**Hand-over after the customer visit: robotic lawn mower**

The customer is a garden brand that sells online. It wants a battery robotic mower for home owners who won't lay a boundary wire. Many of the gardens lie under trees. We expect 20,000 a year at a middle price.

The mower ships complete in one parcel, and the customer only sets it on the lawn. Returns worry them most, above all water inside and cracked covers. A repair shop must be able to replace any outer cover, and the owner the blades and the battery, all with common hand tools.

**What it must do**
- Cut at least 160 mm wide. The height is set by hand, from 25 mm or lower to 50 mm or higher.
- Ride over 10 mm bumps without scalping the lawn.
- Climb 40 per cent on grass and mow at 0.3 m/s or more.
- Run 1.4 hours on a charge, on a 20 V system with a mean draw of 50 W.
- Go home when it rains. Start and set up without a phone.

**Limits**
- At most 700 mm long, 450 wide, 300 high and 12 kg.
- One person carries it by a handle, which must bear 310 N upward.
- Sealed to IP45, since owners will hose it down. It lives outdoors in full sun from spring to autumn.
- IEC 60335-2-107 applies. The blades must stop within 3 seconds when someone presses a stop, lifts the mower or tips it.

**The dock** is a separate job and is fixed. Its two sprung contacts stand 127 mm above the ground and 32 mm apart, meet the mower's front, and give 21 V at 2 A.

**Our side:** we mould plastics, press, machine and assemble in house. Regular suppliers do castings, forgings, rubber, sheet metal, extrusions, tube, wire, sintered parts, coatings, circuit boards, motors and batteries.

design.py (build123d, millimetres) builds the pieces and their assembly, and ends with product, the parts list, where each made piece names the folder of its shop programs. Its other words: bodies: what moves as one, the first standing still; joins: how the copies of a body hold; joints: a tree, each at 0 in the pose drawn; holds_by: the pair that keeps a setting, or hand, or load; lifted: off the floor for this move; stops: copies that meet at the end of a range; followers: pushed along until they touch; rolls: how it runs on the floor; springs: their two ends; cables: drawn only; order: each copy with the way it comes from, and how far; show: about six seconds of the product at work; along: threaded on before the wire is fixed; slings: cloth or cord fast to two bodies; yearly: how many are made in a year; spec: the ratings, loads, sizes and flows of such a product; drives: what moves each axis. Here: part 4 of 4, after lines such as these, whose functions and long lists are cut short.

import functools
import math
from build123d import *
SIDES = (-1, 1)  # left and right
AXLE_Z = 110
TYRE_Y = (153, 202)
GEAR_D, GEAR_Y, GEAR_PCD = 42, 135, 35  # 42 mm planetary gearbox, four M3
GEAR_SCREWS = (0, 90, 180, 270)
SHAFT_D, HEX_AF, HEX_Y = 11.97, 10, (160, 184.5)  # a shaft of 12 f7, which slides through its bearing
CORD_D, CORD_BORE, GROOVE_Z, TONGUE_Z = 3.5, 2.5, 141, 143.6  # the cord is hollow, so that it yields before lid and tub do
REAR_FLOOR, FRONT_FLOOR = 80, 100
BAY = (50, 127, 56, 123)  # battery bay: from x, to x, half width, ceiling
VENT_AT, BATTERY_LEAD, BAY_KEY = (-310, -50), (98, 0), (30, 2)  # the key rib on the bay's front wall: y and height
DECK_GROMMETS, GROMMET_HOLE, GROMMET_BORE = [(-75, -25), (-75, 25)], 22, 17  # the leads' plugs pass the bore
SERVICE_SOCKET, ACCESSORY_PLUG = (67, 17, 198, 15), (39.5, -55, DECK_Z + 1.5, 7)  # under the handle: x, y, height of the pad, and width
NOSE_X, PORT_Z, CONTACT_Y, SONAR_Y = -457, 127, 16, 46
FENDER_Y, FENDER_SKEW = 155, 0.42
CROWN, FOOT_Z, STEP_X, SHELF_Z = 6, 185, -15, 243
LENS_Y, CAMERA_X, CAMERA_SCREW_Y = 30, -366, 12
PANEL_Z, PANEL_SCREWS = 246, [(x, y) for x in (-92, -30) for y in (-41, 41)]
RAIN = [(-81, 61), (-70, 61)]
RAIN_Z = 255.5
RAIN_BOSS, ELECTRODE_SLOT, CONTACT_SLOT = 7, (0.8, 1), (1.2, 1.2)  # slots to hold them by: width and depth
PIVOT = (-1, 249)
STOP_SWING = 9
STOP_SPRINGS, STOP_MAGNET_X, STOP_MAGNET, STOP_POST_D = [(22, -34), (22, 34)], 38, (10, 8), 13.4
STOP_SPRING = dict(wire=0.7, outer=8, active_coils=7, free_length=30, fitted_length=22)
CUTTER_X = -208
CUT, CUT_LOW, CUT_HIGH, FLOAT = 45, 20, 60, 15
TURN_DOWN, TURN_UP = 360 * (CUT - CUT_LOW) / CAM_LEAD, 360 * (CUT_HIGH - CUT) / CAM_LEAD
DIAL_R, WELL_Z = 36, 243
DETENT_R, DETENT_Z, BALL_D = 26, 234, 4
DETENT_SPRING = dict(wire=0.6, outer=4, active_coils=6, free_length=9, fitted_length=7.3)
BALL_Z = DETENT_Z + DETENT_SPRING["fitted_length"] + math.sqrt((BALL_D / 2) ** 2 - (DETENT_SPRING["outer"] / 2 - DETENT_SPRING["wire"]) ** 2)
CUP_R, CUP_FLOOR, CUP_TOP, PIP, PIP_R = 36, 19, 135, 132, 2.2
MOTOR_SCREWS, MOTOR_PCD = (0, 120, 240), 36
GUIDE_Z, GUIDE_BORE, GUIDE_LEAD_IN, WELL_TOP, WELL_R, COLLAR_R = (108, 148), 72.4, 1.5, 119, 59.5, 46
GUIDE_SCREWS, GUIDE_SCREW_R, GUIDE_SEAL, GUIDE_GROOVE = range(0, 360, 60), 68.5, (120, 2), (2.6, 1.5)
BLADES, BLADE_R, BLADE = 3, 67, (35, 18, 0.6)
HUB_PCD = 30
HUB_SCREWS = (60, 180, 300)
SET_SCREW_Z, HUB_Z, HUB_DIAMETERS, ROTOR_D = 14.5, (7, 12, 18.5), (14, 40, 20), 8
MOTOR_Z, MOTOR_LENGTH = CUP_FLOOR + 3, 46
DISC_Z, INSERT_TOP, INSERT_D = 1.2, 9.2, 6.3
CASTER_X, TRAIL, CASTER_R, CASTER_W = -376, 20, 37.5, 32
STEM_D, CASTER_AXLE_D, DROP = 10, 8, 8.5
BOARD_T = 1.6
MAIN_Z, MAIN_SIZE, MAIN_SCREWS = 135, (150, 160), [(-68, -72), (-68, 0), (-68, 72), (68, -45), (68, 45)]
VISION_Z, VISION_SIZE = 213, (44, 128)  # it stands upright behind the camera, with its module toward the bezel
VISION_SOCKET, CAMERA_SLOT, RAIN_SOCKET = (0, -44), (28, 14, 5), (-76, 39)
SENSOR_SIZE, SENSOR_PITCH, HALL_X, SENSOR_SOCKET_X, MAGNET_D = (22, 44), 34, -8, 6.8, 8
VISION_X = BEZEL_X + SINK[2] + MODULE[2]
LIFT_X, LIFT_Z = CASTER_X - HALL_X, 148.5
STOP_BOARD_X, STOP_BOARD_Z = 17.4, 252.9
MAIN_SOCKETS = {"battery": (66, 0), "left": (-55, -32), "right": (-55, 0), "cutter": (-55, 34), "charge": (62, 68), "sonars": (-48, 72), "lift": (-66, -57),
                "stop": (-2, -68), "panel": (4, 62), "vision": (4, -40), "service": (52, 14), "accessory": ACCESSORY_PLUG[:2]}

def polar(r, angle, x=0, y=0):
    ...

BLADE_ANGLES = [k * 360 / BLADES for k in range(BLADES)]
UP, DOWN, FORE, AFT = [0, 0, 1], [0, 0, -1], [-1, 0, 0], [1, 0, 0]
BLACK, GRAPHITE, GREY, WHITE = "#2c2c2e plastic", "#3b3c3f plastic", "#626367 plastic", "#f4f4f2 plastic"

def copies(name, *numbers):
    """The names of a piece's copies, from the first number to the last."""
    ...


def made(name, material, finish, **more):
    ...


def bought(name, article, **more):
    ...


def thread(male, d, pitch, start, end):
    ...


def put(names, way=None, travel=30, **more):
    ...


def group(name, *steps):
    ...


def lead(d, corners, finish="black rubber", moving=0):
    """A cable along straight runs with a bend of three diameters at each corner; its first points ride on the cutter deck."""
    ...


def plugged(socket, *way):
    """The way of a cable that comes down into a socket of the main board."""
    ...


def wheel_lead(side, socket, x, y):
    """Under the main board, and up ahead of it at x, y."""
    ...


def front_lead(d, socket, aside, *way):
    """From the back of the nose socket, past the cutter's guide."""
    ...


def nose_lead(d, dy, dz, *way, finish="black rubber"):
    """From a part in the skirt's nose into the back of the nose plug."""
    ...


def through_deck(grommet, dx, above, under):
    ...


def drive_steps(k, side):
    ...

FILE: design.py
def wheel_steps(k, side, cap):
    """Hub and body leave the mould as one."""
    out = [0, side, 0]
    return [group(f"wheel {k}", put(f"Wheel hub-{k}"), put(f"Wheel body-{k}", out, 40), put(f"Tyre-{k}", out, 60)), put(f"@wheel {k}", out, 60), put(f"Axle washer-{k}", out), put(f"Axle screw-{k}", out, 40), put(cap, out)]


GEARMOTOR = "brushless DC motor 20 V 25 W, 42 mm, geared 150:1 planetary, 4.5 Nm, with Hall sensors"
CASTER_BALL_BEARING = "sealed ball bearing 608-2RS"
CUTTER_MOTOR = "brushless motor 20 V 50 W, 3200 rpm, with Hall sensors and two sealed ball bearings"
SCREWS_4 = ["Tub", "Guard", "Skirt", "Loop", "Fender", "Spine", "Pod", "Bay", "Mount", "Dial", "Guide", "Shield"]
SCREWS_3 = ["Camera", "Main board", "Vision board", "Panel board", "Lift board", "Stop board"]
PIECES = [
    made("Tub", "PP-GF30", BLACK), made("Lid", "PC-ABS", BLACK), made("Skirt", "ASA", GRAPHITE), made("Bumper", "PP", BLACK), made("Loop cover", "ASA", WHITE),
    made("Left fender", "ASA", GREY), made("Right fender", "ASA", GREY), made("Spine", "ASA", GREY), made("Left pod", "PP-GF30", BLACK), made("Right pod", "PP-GF30", BLACK),
    made("Underbody guard", "PP-GF30", BLACK), made("Battery cover", "PBT-GF30", BLACK), made("Spine gasket", "foam", "black rubber"), made("Bay gasket", "foam", "black rubber"), made("Battery pad", "foam", "black rubber"),
    made("Motor mount", "PA6-GF30", BLACK), made("Mount gasket", "rubber EPDM", "black rubber"), made("Wheel body", "PP-GF30", BLACK), made("Tyre", "rubber EPDM", "black rubber"),
    made("Wheel hub", "sintered steel", "blackened steel"), made("Left cap", "ASA", BLACK), made("Right cap", "ASA", BLACK),
    made("Caster stem", "cold-heading steel C10C", "zinc steel"), made("Caster axle", "cold-heading steel C10C", "zinc steel"), made("Caster fork", "PA6-GF30", BLACK),
    made("Stem cap", "silicone", "black rubber"), made("Caster wheel", "PP", BLACK), made("Caster tyre", "rubber EPDM", "black rubber"),
    made("Height dial", "ASA", WHITE), made("Height cam", "acetal (POM)", WHITE), made("Detent spring", "stainless steel 304", "stainless steel"),
    made("Dial coupling", "acetal (POM)", WHITE), made("Cam bridge", "PP-GF30", BLACK), made("Cutter guide", "acetal (POM)", BLACK), made("Drain pipe", "PVC", GREY),
    made("Motor cup", "PBT-GF30", BLACK), made("Cup cover", "PA6", BLACK), made("Blade shield", "PP-GF30", BLACK), made("Bellows", "rubber EPDM", "black rubber"),
    made("Disc hub", "aluminium 6061-T6", "aluminium", threads=[*(thread(False, 4, 0.7, (*polar(HUB_PCD / 2, a), HUB_Z[0]), (*polar(HUB_PCD / 2, a), HUB_Z[1])) for a in HUB_SCREWS),
                                                              thread(False, 4, 0.7, (10, 0, SET_SCREW_Z), (4, 0, SET_SCREW_Z))]),
    made("Blade disc", "PA6-GF30", BLACK), made("Blade", "stainless steel 420", "stainless steel"),
    made("Blade screw", "cold-heading steel C10C", "zinc steel", threads=[thread(True, 4, 0.7, (0, 0, DISC_Z + 0.8), (0, 0, INSERT_TOP))]),
    made("Stop button", "ASA", "#e0322e plastic"), made("Stop pin", "stainless steel 304", "stainless steel"), made("Stop spring", "stainless steel 304", "stainless steel"),
    # The key panel is smoked, so that the digits shine through it; its finish gives only the colour
    made("Key panel", "PC", "#77797d plastic"), made("Keypad", "silicone", "#6b6d71 plastic"), made("Rain electrode", "stainless steel 304", "stainless steel", threads=[thread(True, 3, 0.5, (0, 0, 0.7), (0, 0, 13))]), made("Camera bezel", "aluminium A380", "black paint"),
    made("Sonar sleeve", "silicone", "black rubber"), made("Charging contact", "brass C260", "nickel", threads=[thread(True, 5, 0.8, (0, 0, 1), (0, 0, 11))]),
    made("Heat sink", "aluminium 1050-H14", "aluminium"),
    *(made(f"{name} board", "FR4", "green plastic") for name in ("Main", "Vision", "Panel", "Sensor")),
    bought("Gearmotor", GEARMOTOR, finish="steel", material="steel", grams=580, threads=[thread(False, 3, 0.5, (*polar(GEAR_PCD / 2, a), GEAR_Y), (*polar(GEAR_PCD / 2, a), GEAR_Y - 7)) for a in GEAR_SCREWS]),
    bought("Gearmotor shaft", GEARMOTOR, finish="steel", material="steel", grams=70, threads=[thread(False, 6, 1, (0, 0, HEX_Y[1]), (0, 0, HEX_Y[1] - 14))]),
    bought("Cutter motor", CUTTER_MOTOR, finish="aluminium", material="steel", grams=390,
           threads=[thread(False, 4, 0.7, (*polar(MOTOR_PCD / 2, a), MOTOR_Z), (*polar(MOTOR_PCD / 2, a), MOTOR_Z + 7)) for a in MOTOR_SCREWS]),
    bought("Cutter rotor", CUTTER_MOTOR, finish="steel", material="steel", grams=22),
    bought("Bearing outer ring", "BEARING 6901"), bought("Bearing inner ring", "BEARING 6901"),
    bought("Caster outer ring", CASTER_BALL_BEARING, finish="steel", material="steel", grams=8), bought("Caster inner ring", CASTER_BALL_BEARING, finish="steel", material="steel", grams=4),
    bought("Lip seal", "shaft seal 12 x 24 x 5", finish="black rubber", material="rubber NBR", grams=3),
    bought("Battery", "lithium-ion battery pack 20 V 4 Ah, 5S2P 18650, with protection board and thermistor", finish=BLACK, material="ABS", grams=700),
    bought("Battery connector", "snap-in blind-mate battery connector, keyed, 4 poles, 15 A", finish=BLACK, material="PA6", grams=6),
    bought("Cord seal", "hollow silicone cord 3.5 x 2.5, joined to a ring", finish="grey rubber", material="silicone", grams=8, tube=CORD_D),
    bought("Grommet", "cable grommet 22 x 3", finish="black rubber", material="rubber EPDM", grams=2),
    bought("Nose socket", "sealed snap-in connector M12, keyed, 8 poles, 2 A each", finish=BLACK, material="PA6", grams=4, threads=[thread(True, 12, 1, (0, 0, -2), (0, 0, -8))]),
    bought("Nose plug", "sealed cable plug M12, keyed, 8 poles, with coupling nut", finish=BLACK, material="PA6", grams=9, threads=[thread(False, 12, 1, (0, 0, -3), (0, 0, -8))]),
    bought("Vent", "snap-in membrane vent 8 mm, IP67", finish=BLACK, material="PA6", grams=1),

    bought("Stem bush", "flanged plain bearing 10 x 12 x 10", finish="#d9c98a plastic", material="acetal (POM)", grams=1),
    bought("Bellows clamp", "stepless ear clamp 94 x 5", finish="stainless steel", material="stainless steel 304", grams=8),
    bought("Cup clamp", "stepless ear clamp 73 x 5", finish="stainless steel", material="stainless steel 304", grams=6),
    bought("Insert", "knurled heat-set insert M4 x 8 with flange", finish="brass", material="brass C360", grams=1.5, threads=[thread(False, 4, 0.7, (0, 0, DISC_Z), (0, 0, INSERT_TOP + 0.8))]),
    bought("Camera", "stereo camera module 3.3 V 0.6 W, 60 mm base, MIPI", finish=BLACK, material="FR4", grams=22),
    bought("Camera glass", "cover glass 90 x 22 x 2", finish="clear", material="glass", grams=10),
    bought("Vision module", "vision processor module 5 V 5 W, 38 x 38, solder-down", finish="steel", material="FR4", grams=11),
    bought("Sonar", "sealed ultrasonic ranging sensor 5 V, 40 kHz, 16 mm, with built-in step-up driver and amplifier, 0.2 to 1.5 m", finish=BLACK, material="PBT-GF30", grams=9),
    # The vent and the snap-in connectors come with a gasket under the flange, which is drawn as part of them
    bought("Service socket", "sealed snap-in connector, 5 poles", finish=WHITE, material="PA6", grams=2),
    bought("Accessory plug", "sealed snap-in connector, 2 poles, with cap", finish=WHITE, material="PA6", grams=3),
    bought("Ring terminal", "ring terminal M5", finish="tin", material="copper", grams=0.6),
    bought("Rain terminal", "ring terminal M3", finish="tin", material="copper", grams=0.2),
    # Clips, ball, nuts and outside screws are of stainless steel, which their standard's names leave out
    bought("Stem clip", "DIN6799 8"), bought("Axle clip", "DIN6799 7"), bought("Cam clip", "DIN6799 12"), bought("Lift magnet", "MAGNET 8x3"), bought("Stop magnet", "MAGNET 10x8"),
    bought("Dial seal", "ORING 15x2"), bought("Motor seal", "ORING 43x1.5"), bought("Guide seal", "ORING 120x2"), bought("Detent ball", "BALL 4"), bought("Set screw", "ISO4026 M4x6"), bought("Contact nut", "ISO7040 M5"), bought("Rain nut", "ISO10511 M3"),
    # All metric screws, the set screw and the blade screws carry a locking patch, which is not drawn
    bought("Axle washer", "ISO7089 M6"), bought("Axle screw", "ISO7380 M6x16"), bought("Motor screw", "ISO7380 M4x8"), bought("Disc screw", "ISO7380 M4x8"),
    # The O-ring that lies in a groove under each sealing screw's head is drawn as part of it
    bought("Gearbox screw", "sealing socket screw M3 x 8 with O-ring", finish="stainless steel", material="stainless steel 304", grams=0.8, threads=[thread(True, 3, 0.5, (0, 0, 0), (0, 0, -8))]),
    bought("Handle screw", "sealing thread-forming screw 4 x 14 with O-ring", finish="stainless steel", material="stainless steel 304", grams=2, threads=[thread(True, 4, -1.8, (0, 0, 0), (0, 0, -14))]),
    bought("Cup screw", "TAPPING 4x12"), bought("Bridge screw", "TAPPING 4x12"),
    *(bought(f"{name} screw", "TAPPING 4x14") for name in SCREWS_4), *(bought(f"{name} screw", "TAPPING 3x8") for name in SCREWS_3),
]

product = {
    "name": "Robotic lawn mower",
    "yearly": 20000,
    "pieces": {name: entry for piece in PIECES for name, entry in piece.items()},
    "bodies": {
        "frame": ["Tub-1"],
        **{name: [f"{piece}-{k}" for piece in ("Wheel body", "Wheel hub", "Tyre", "Gearmotor shaft", "Bearing inner ring", "Axle washer", "Axle screw")] + [cap]
           for name, k, cap in (("left wheel", 1, "Left cap-1"), ("right wheel", 2, "Right cap-1"))},
        "caster": ["Caster fork-1", "Caster stem-1", "Stem clip-1", "Lift magnet-1", "Caster axle-1", *copies("Axle clip", 2), *copies("Caster inner ring", 2)],
        "caster wheel": ["Caster wheel-1", "Caster tyre-1", *copies("Caster outer ring", 2)],
        "dial": ["Height dial-1", "Dial coupling-1", "Height cam-1", "Dial screw-1", "Cam clip-1"],
        "detent": ["Detent ball-1"],
        "deck": ["Motor cup-1", "Cup cover-1", "Cutter motor-1", "Motor seal-1", "Blade shield-1", "Bellows-1", "Cup clamp-1", *copies("Cup screw", 3), *copies("Motor screw", 3), *copies("Shield screw", 3)],
        "disc": ["Blade disc-1", "Disc hub-1", "Cutter rotor-1", "Set screw-1", *copies("Disc screw", 3), *copies("Insert", BLADES), *copies("Blade screw", BLADES)],
        **{f"blade {k + 1}": [f"Blade-{k + 1}"] for k in range(BLADES)},
        "stop button": ["Stop button-1", "Stop magnet-1"],
    },
    "joins": [
        *([f"{a}-{k}", f"{b}-{k}", "press"] for k in (1, 2) for a, b in (("Tyre", "Wheel body"), ("Bearing outer ring", "Motor mount"), ("Lip seal", "Motor mount"), ("Sonar", "Sonar sleeve"))),
        *([f"Bearing inner ring-{k}", f"Gearmotor shaft-{k}", "glue"] for k in (1, 2)),  # retaining compound in a slip fit, so that no press bears on the gearbox
        *([name, "Tub-1", "press"] for name in copies("Stem bush", 2)),  # located by the fit, and kept in by the stem's collar and the cap
        *([f"Wheel body-{k}", f"Wheel hub-{k}", "overmould"] for k in (1, 2)),
        *([name, "Caster wheel-1", "press"] for name in copies("Caster outer ring", 2)), *([name, "Caster axle-1", "snap"] for name in copies("Axle clip", 2)),
        *([name, "Spine-1", "glue"] for name in copies("Rain electrode", 2)),  # sealant under the heads
        *([name, "Blade disc-1", "press"] for name in copies("Insert", BLADES)),  # knurled inserts that are melted in
        ["Caster stem-1", "Caster fork-1", "press"], ["Caster axle-1", "Caster fork-1", "press"], ["Caster tyre-1", "Caster wheel-1", "press"], ["Stem cap-1", "Tub-1", "press"],
        ["Vent-1", "Tub-1", "snap"], ["Battery connector-1", "Tub-1", "snap"], ["Nose socket-1", "Tub-1", "snap"], ["Service socket-1", "Lid-1", "snap"], ["Accessory plug-1", "Lid-1", "snap"],
        ["Left cap-1", "Wheel body-1", "snap"], ["Right cap-1", "Wheel body-2", "snap"], ["Stem clip-1", "Caster stem-1", "snap"], ["Cam clip-1", "Height cam-1", "snap"],
        # Sealant holds bezel, glass, key panel and drain pipe; thermal adhesive lies on both faces of the heat sink
        ["Camera bezel-1", "Spine-1", "glue"], ["Camera glass-1", "Camera bezel-1", "glue"], ["Key panel-1", "Spine-1", "glue"], ["Drain pipe-1", "Spine-1", "glue"],
        ["Heat sink-1", "Vision module-1", "glue"], ["Heat sink-1", "Camera bezel-1", "glue"],
        ["Lift magnet-1", "Caster stem-1", "glue"], ["Stop magnet-1", "Stop button-1", "glue"], ["Vision module-1", "Vision board-1", "solder"],
        ["Bay gasket-1", "Battery cover-1", "glue"], ["Battery pad-1", "Battery cover-1", "glue"], ["Spine gasket-1", "Lid-1", "glue"],
        *([name, "Bellows-1", "clamp"] for name in ("Bellows clamp-1", "Cup clamp-1", "Motor cup-1")),
    ],
    "joints": [
        *({"name": name, "type": "hinge", "on": "frame", "moves": name, "at": [0, side * sum(TYRE_Y) / 2, AXLE_Z], "axis": [0, -1, 0]} for name, side in (("left wheel", -1), ("right wheel", 1))),
        {"name": "caster", "type": "turn-slide", "on": "frame", "moves": "caster", "at": [CASTER_X, 0, FRONT_FLOOR], "axis": UP, "range": [-DROP, 0], "lifted": True},
        {"name": "caster wheel", "type": "hinge", "on": "caster", "moves": "caster wheel", "at": [CASTER_X + TRAIL, 0, CASTER_R], "axis": [0, -1, 0]},
        {"name": "height", "type": "hinge", "on": "frame", "moves": "dial", "at": [CUTTER_X, 0, WELL_Z], "axis": DOWN, "range": [-TURN_DOWN, TURN_UP], "holds_by": ["Detent ball-1", "Height dial-1"]},
        {"name": "detent", "type": "slide", "on": "frame", "moves": "detent", "at": [CUTTER_X + DETENT_R, 0, BALL_Z], "axis": UP, "range": [-0.9, 0]},
        {"name": "deck", "type": "slide", "on": "frame", "moves": "deck", "at": [CUTTER_X, 0, sum(GUIDE_Z) / 2], "axis": UP, "range": [CUT_LOW - CUT, CUT_HIGH + FLOAT - CUT]},
        {"name": "disc", "type": "hinge", "on": "deck", "moves": "disc", "at": [CUTTER_X, 0, CUT + MOTOR_Z], "axis": UP},
        *({"name": f"blade {k + 1}", "type": "hinge", "on": "disc", "moves": f"blade {k + 1}", "at": [*polar(BLADE_R, a, CUTTER_X), CUT], "axis": UP} for k, a in enumerate(BLADE_ANGLES)),
        {"name": "stop", "type": "hinge", "on": "frame", "moves": "stop button", "at": [PIVOT[0], 0, PIVOT[1]], "axis": [0, 1, 0], "range": [0, STOP_SWING]},
    ],
    "stops": [
        {"joint": "height", "at": -TURN_DOWN, "between": ["Height dial-1", "Spine-1"]}, {"joint": "height", "at": TURN_UP, "between": ["Height dial-1", "Spine-1"]},
        {"joint": "stop", "at": 0, "between": ["Stop button-1", "Spine-1"]}, {"joint": "stop", "at": STOP_SWING, "between": ["Stop button-1", "Spine-1"]},
        {"joint": "caster.slide", "at": 0, "between": ["Caster stem-1", "Stem bush-1"]}, {"joint": "caster.slide", "at": -DROP, "between": ["Stem clip-1", "Stem bush-2"]},
    ],
    # The cam's ramp, the cup's guide and keys and the dial's seat are greased, and the bellows keeps them clean; grease is no piece here
    "followers": [{"joint": "deck", "between": ["Cup cover-1", "Height cam-1"], "toward": -1}, {"joint": "detent", "between": ["Detent ball-1", "Height dial-1"], "toward": 1}],
    "springs": [
        {"copy": "Detent spring-1", "from": ["frame", [CUTTER_X + DETENT_R, 0, DETENT_Z]], "to": ["detent", [CUTTER_X + DETENT_R, 0, DETENT_Z + DETENT_SPRING["fitted_length"]]]},
        *({"copy": f"Stop spring-{k + 1}", "from": ["frame", [x, y, SHELF_Z]], "to": ["stop button", [x, y, SHELF_Z + STOP_SPRING["fitted_length"]]]} for k, (x, y) in enumerate(STOP_SPRINGS)),
    ],
    "slings": [["Bellows-1", "frame", "deck"]],
    "rolls": {"along": FORE, "wheels": [["left wheel", "Tyre-1"], ["right wheel", "Tyre-2"], ["caster wheel", "Caster tyre-1"]]},
    "drives": [
        *({"joint": name, "by": [f"Gearmotor-{k}", f"Gearmotor shaft-{k}"], "rated": 4.5, "peak": 9, "speed": 200} for name, k in (("left wheel", 1), ("right wheel", 2))),
        {"joint": "disc", "by": ["Cutter motor-1", "Cutter rotor-1"], "rated": 0.15, "peak": 0.25, "speed": 19200},
    ],
    # Rails. 20 V, 10 A fuse: from the battery's connector to two switches on the main board, one for the motors and one for the converter. The power key closes the second, and the controller holds it or lets go.
    # The charging contacts bring 21 V, 2 A. They feed the converter through a diode and a flat pack through a resistor, so the mower wakes in its dock; the controller then closes the charge switch.
    # 5 V, 3 A: from the converter to the vision board, the panel board, the sonars and the motors' Hall sensors. 3.3 V: from a regulator on each board to its logic, the camera and the sensor boards.
    # Each gearmotor (2.5 A peak) has a bridge chip, and the cutter motor (5 A peak) six transistors with a 6 A limit in their driver; each has one lead with three phases and five Hall wires, and all brake electrically.
    # The stop button and the caster each hold a magnet at two Hall switches, one for each channel; no field or an open wire means stop, and so does a tilt of more than 26 degrees.
    # Each channel has a latch that only the start key sets again. Either latch brakes the disc and stops the wheels at once, and the second shuts off the bridges a second later and then opens the motors' switch, whatever the controller does.
    # The sonars answer by pulses; the rain electrodes are read by the panel board; the camera's flat cable ends on the vision board. Buzzer, radio and clock are on the main board.
    # The service socket brings out the controller's debug lines, and the accessory plug 5 V.
    # Each lead from the upper half lies in a loop of about 200 mm behind the main board, so that it is plugged in with the housing held open; the nose is plugged in from outside.
    "cables": [
        lead(5, plugged("battery", (*BATTERY_LEAD, BAY[3] + 5), (*BATTERY_LEAD, 162))),
        wheel_lead(-1, "left", -98, -34), wheel_lead(1, "right", -88, 12),
        lead(5, plugged("cutter", (CUTTER_X + 27.5, 0, CUT + 56), (CUTTER_X + 27.5, 0, CUT + CUP_TOP - 6), (CUTTER_X + 66, 0, CUT + CUP_TOP - 6), (-118, 0, 135), (-94, 42, 160)), moving=3),
        *(nose_lead(2, 0, 2 + side, *((x, side * CONTACT_Y, PORT_Z - 10) for x in (NOSE_X + 4, -440)), finish=finish) for side, finish in ((-1, "black rubber"), (1, "red rubber"))),
        *(nose_lead(2.4, -1, -2, *((-435, side * SONAR_Y, z) for z in (PORT_Z - 7, 110))) for side in SIDES),
        front_lead(3.5, "charge", 2, (-100, 78, 155), (40, 78, 155)), front_lead(3, "sonars", -2, (-100, MAIN_SOCKETS["sonars"][1], 157)),
        lead(3, plugged("lift", *((LIFT_X + SENSOR_SOCKET_X, 0, z) for z in (LIFT_Z - 4, 133)), (-290, -74, 135), (-135, -74, 135), (-100, MAIN_SOCKETS["lift"][1], 157))),
        lead(3, plugged("stop", *((STOP_BOARD_X - SENSOR_SOCKET_X, 0, z) for z in (STOP_BOARD_Z - 4, 225)), *through_deck(0, 4, 215, 163), (115, -46, 163), (115, MAIN_SOCKETS["stop"][1], 163))),
        lead(3.5, plugged("panel", *through_deck(1, 0, PANEL_Z - 6, 160), (118, DECK_GROMMETS[1][1], 160), (118, MAIN_SOCKETS["panel"][1], 160))),
        lead(4, plugged("vision", *((x, VISION_SOCKET[1], VISION_Z) for x in (VISION_X + 6, -285)), (-250, -69, 210), (-105, -69, 206), *through_deck(0, -3, 206, 157), (125, -12, 157), (125, MAIN_SOCKETS["vision"][1], 157))),
        lead(2.5, plugged("service", *((*SERVICE_SOCKET[:2], z) for z in (SERVICE_SOCKET[2] - 7, 170)), (120, 80, 170), (120, 80, 152), (100, MAIN_SOCKETS["service"][1], 152))),
        lead(2, plugged("accessory", *((*ACCESSORY_PLUG[:2], z) for z in (ACCESSORY_PLUG[2] - 7, 170)), (70, -85, 170), (125, -85, 170), (125, -85, 151), (70, -85, 151))),
        lead(0.5, [(x, y, VISION_Z) for x, y in ((CAMERA_X + BOARD_T, 36), (-361.3, 36), (-361.3, -30), (-358, -30), (-358, CAMERA_SLOT[0]), (VISION_X - 1.2, CAMERA_SLOT[0]), (VISION_X - 1.2, CAMERA_SLOT[0] + 8))], "white plastic"),
        *(lead(1.2, [(x, y - 6, RAIN_Z - RAIN_BOSS - 0.8), (x, y - 6, 228), *((RAIN_SOCKET[0] + 2 * k - 1, RAIN_SOCKET[1], z) for z in (228, PANEL_Z - 6))], "blue rubber") for k, (x, y) in enumerate(RAIN)),
    ],
    "order": [
        put("Tub-1"), put("Stem bush-1", DOWN), put("Stem bush-2", UP), put("Vent-1", DOWN), put("Battery connector-1", DOWN, 60), put("Nose socket-1", FORE),
        *drive_steps(1, -1), *drive_steps(2, 1),
        group("caster wheel", put("Caster wheel-1"), put("Caster tyre-1", [0, 1, 0], 40), *(put([f"Caster outer ring-{k}", f"Caster inner ring-{k}"], [0, side, 0]) for k, side in enumerate(SIDES, 1))),
        group("caster", put("Caster fork-1"), put("Caster stem-1", UP), put("@caster wheel", DOWN, 60), put("Caster axle-1", [0, 1, 0], 55), put(copies("Axle clip", 2), FORE, 50)),
        put("@caster", DOWN, 60), put("Stem clip-1", path=[[16, 0, 0], [0, 0, 40]]), put("Lift magnet-1", UP), put("Stem cap-1", UP, 40), put("Sensor board-1", UP), put(copies("Lift board screw", 2), UP),
        put("Main board-1", UP, 50), put(copies("Main board screw", len(MAIN_SCREWS)), UP), put("Cord seal-1", UP),
        group("cam", put("Height cam-1"), put("Cup cover-1", UP, 90)),
        group("cup", put("Motor cup-1"), put("Motor seal-1", UP, 130), put(["Cutter motor-1", "Cutter rotor-1"], UP, 140), put(copies("Motor screw", 3), DOWN), put("Disc hub-1", DOWN), put("Set screw-1", AFT, 45),
              put("@cam", UP, 50), put(copies("Cup screw", 3), DOWN, 40)),
        group("bellows", put("Bellows-1"), put("Bellows clamp-1", UP), put("Cup clamp-1", DOWN)),
        group("cutter", put("Cutter guide-1"), put("@cup", UP, 120), put("Cam bridge-1", UP, 110), put(copies("Bridge screw", 4), UP, 100), put("Cam clip-1", AFT, 30), put("Guide seal-1", DOWN, 80), put("@bellows", DOWN, 80)),
        put("@cutter", UP, 120), put(copies("Guide screw", len(GUIDE_SCREWS)), UP, 60),
        group("vision", put("Vision board-1"), put("Vision module-1", FORE)),
        group("camera", put("Camera bezel-1"), put("Camera glass-1", FORE), put("Camera-1", AFT), put(copies("Camera screw", 2), AFT), put("Heat sink-1", AFT), put("@vision", AFT), put(copies("Vision board screw", 4), AFT)),
        group("button", put("Stop button-1"), put("Stop magnet-1", DOWN)),
        group("spine", put("Spine-1"), put(copies("Rain electrode", 2), UP), put(copies("Rain terminal", 2), DOWN, 70), put(copies("Rain nut", 2), DOWN, 70),
              put("Drain pipe-1", [0, 1, 0], 80), put("Detent spring-1", UP, 40), put("Detent ball-1", UP), put("Dial coupling-1", DOWN, 80), put("Dial seal-1", UP), put("Height dial-1", UP), put("Dial screw-1", DOWN, 80),
              put("Keypad-1", UP), put("Key panel-1", UP), put("Panel board-1", DOWN, 70), put(copies("Panel board screw", 4), DOWN, 80),
              put("Sensor board-2", DOWN, 80), put(copies("Stop board screw", 2), DOWN, 90), put("@camera", DOWN, 70), put(copies("Stop spring", 2), UP), put("@button", UP, 40), put("Stop pin-1", [0, 1, 0], 160)),
        group("skirt", put("Skirt-1"), put(copies("Sonar sleeve", 2), FORE), put(copies("Sonar", 2), FORE), put(copies("Charging contact", 2), FORE), put(copies("Ring terminal", 2), AFT), put(copies("Contact nut", 2), AFT)),
        group("loop", put("Loop cover-1"), put("Left fender-1", [FENDER_SKEW, -1, 0], 90), put("Right fender-1", [FENDER_SKEW, 1, 0], 90), put(copies("Fender screw", 2), DOWN, 80)),
        group("top", put("Lid-1"), put(copies("Grommet", 2), DOWN, 90), put(["Service socket-1", "Accessory plug-1"], UP, 60),
              put("Spine gasket-1", UP, 70), put("@skirt", UP, 190), put("@spine", UP, 70), put(copies("Spine screw", 6), DOWN, 190), put("@loop", UP, 130), put([*copies("Loop screw", 6), *copies("Handle screw", 2)], DOWN, 190),
              put("Bumper-1", DOWN, 70), put(copies("Skirt screw", 6), DOWN, 80), put(["Left pod-1", "Right pod-1"], AFT, 60), put(copies("Pod screw", 4), FORE, 40)),
        # Dial and cam are both at their lowest stop when the housing is closed
        put("@top", UP, 120), put(copies("Tub screw", 12), DOWN, 110), put("Nose plug-1", path=[[-8, 0, 0], [0, 0, -70]]),
        put("Underbody guard-1", DOWN, 110), put(copies("Guard screw", 8), DOWN, 70),
        put("Blade shield-1", DOWN, 60), put(copies("Shield screw", 3), DOWN),
        group("disc", put("Blade disc-1"), put(copies("Insert", BLADES), UP)), put("@disc", DOWN), put(copies("Disc screw", 3), DOWN), put(copies("Blade", BLADES), DOWN), put(copies("Blade screw", BLADES), DOWN),
        put("Battery-1", DOWN, 60), group("bay cover", put("Battery cover-1"), put(["Bay gasket-1", "Battery pad-1"], UP)), put("@bay cover", DOWN), put(copies("Bay screw", 4), DOWN),
        *wheel_steps(1, -1, "Left cap-1"), *wheel_steps(2, 1, "Right cap-1"),
    ],
    "show": [
        {"move": {"height": -150}, "seconds": 1},
        {"move": {"roll": 500, "disc": 2880}, "seconds": 2.5, "steady": True},
        {"move": {"caster.turn": 60, "disc": 3600}, "seconds": 0.7, "steady": True},
        {"move": {"stop": STOP_SWING}, "seconds": 0.4}, {"move": {"stop": 0, "caster.turn": 0}, "seconds": 0.4},
        {"move": {"height": TURN_UP}, "seconds": 1},
    ],
    # The handle is rated for three times the mower's weight.
    "spec": {"grams": 10500, "size": [630, 406, 272], "volts": 20, "watts": 50, "ip": 45, "run_hours": 1.4, "loads": [{"on": "Loop cover-1", "newtons": 310, "way": UP, "at": [104, 0, 255]}]},
}
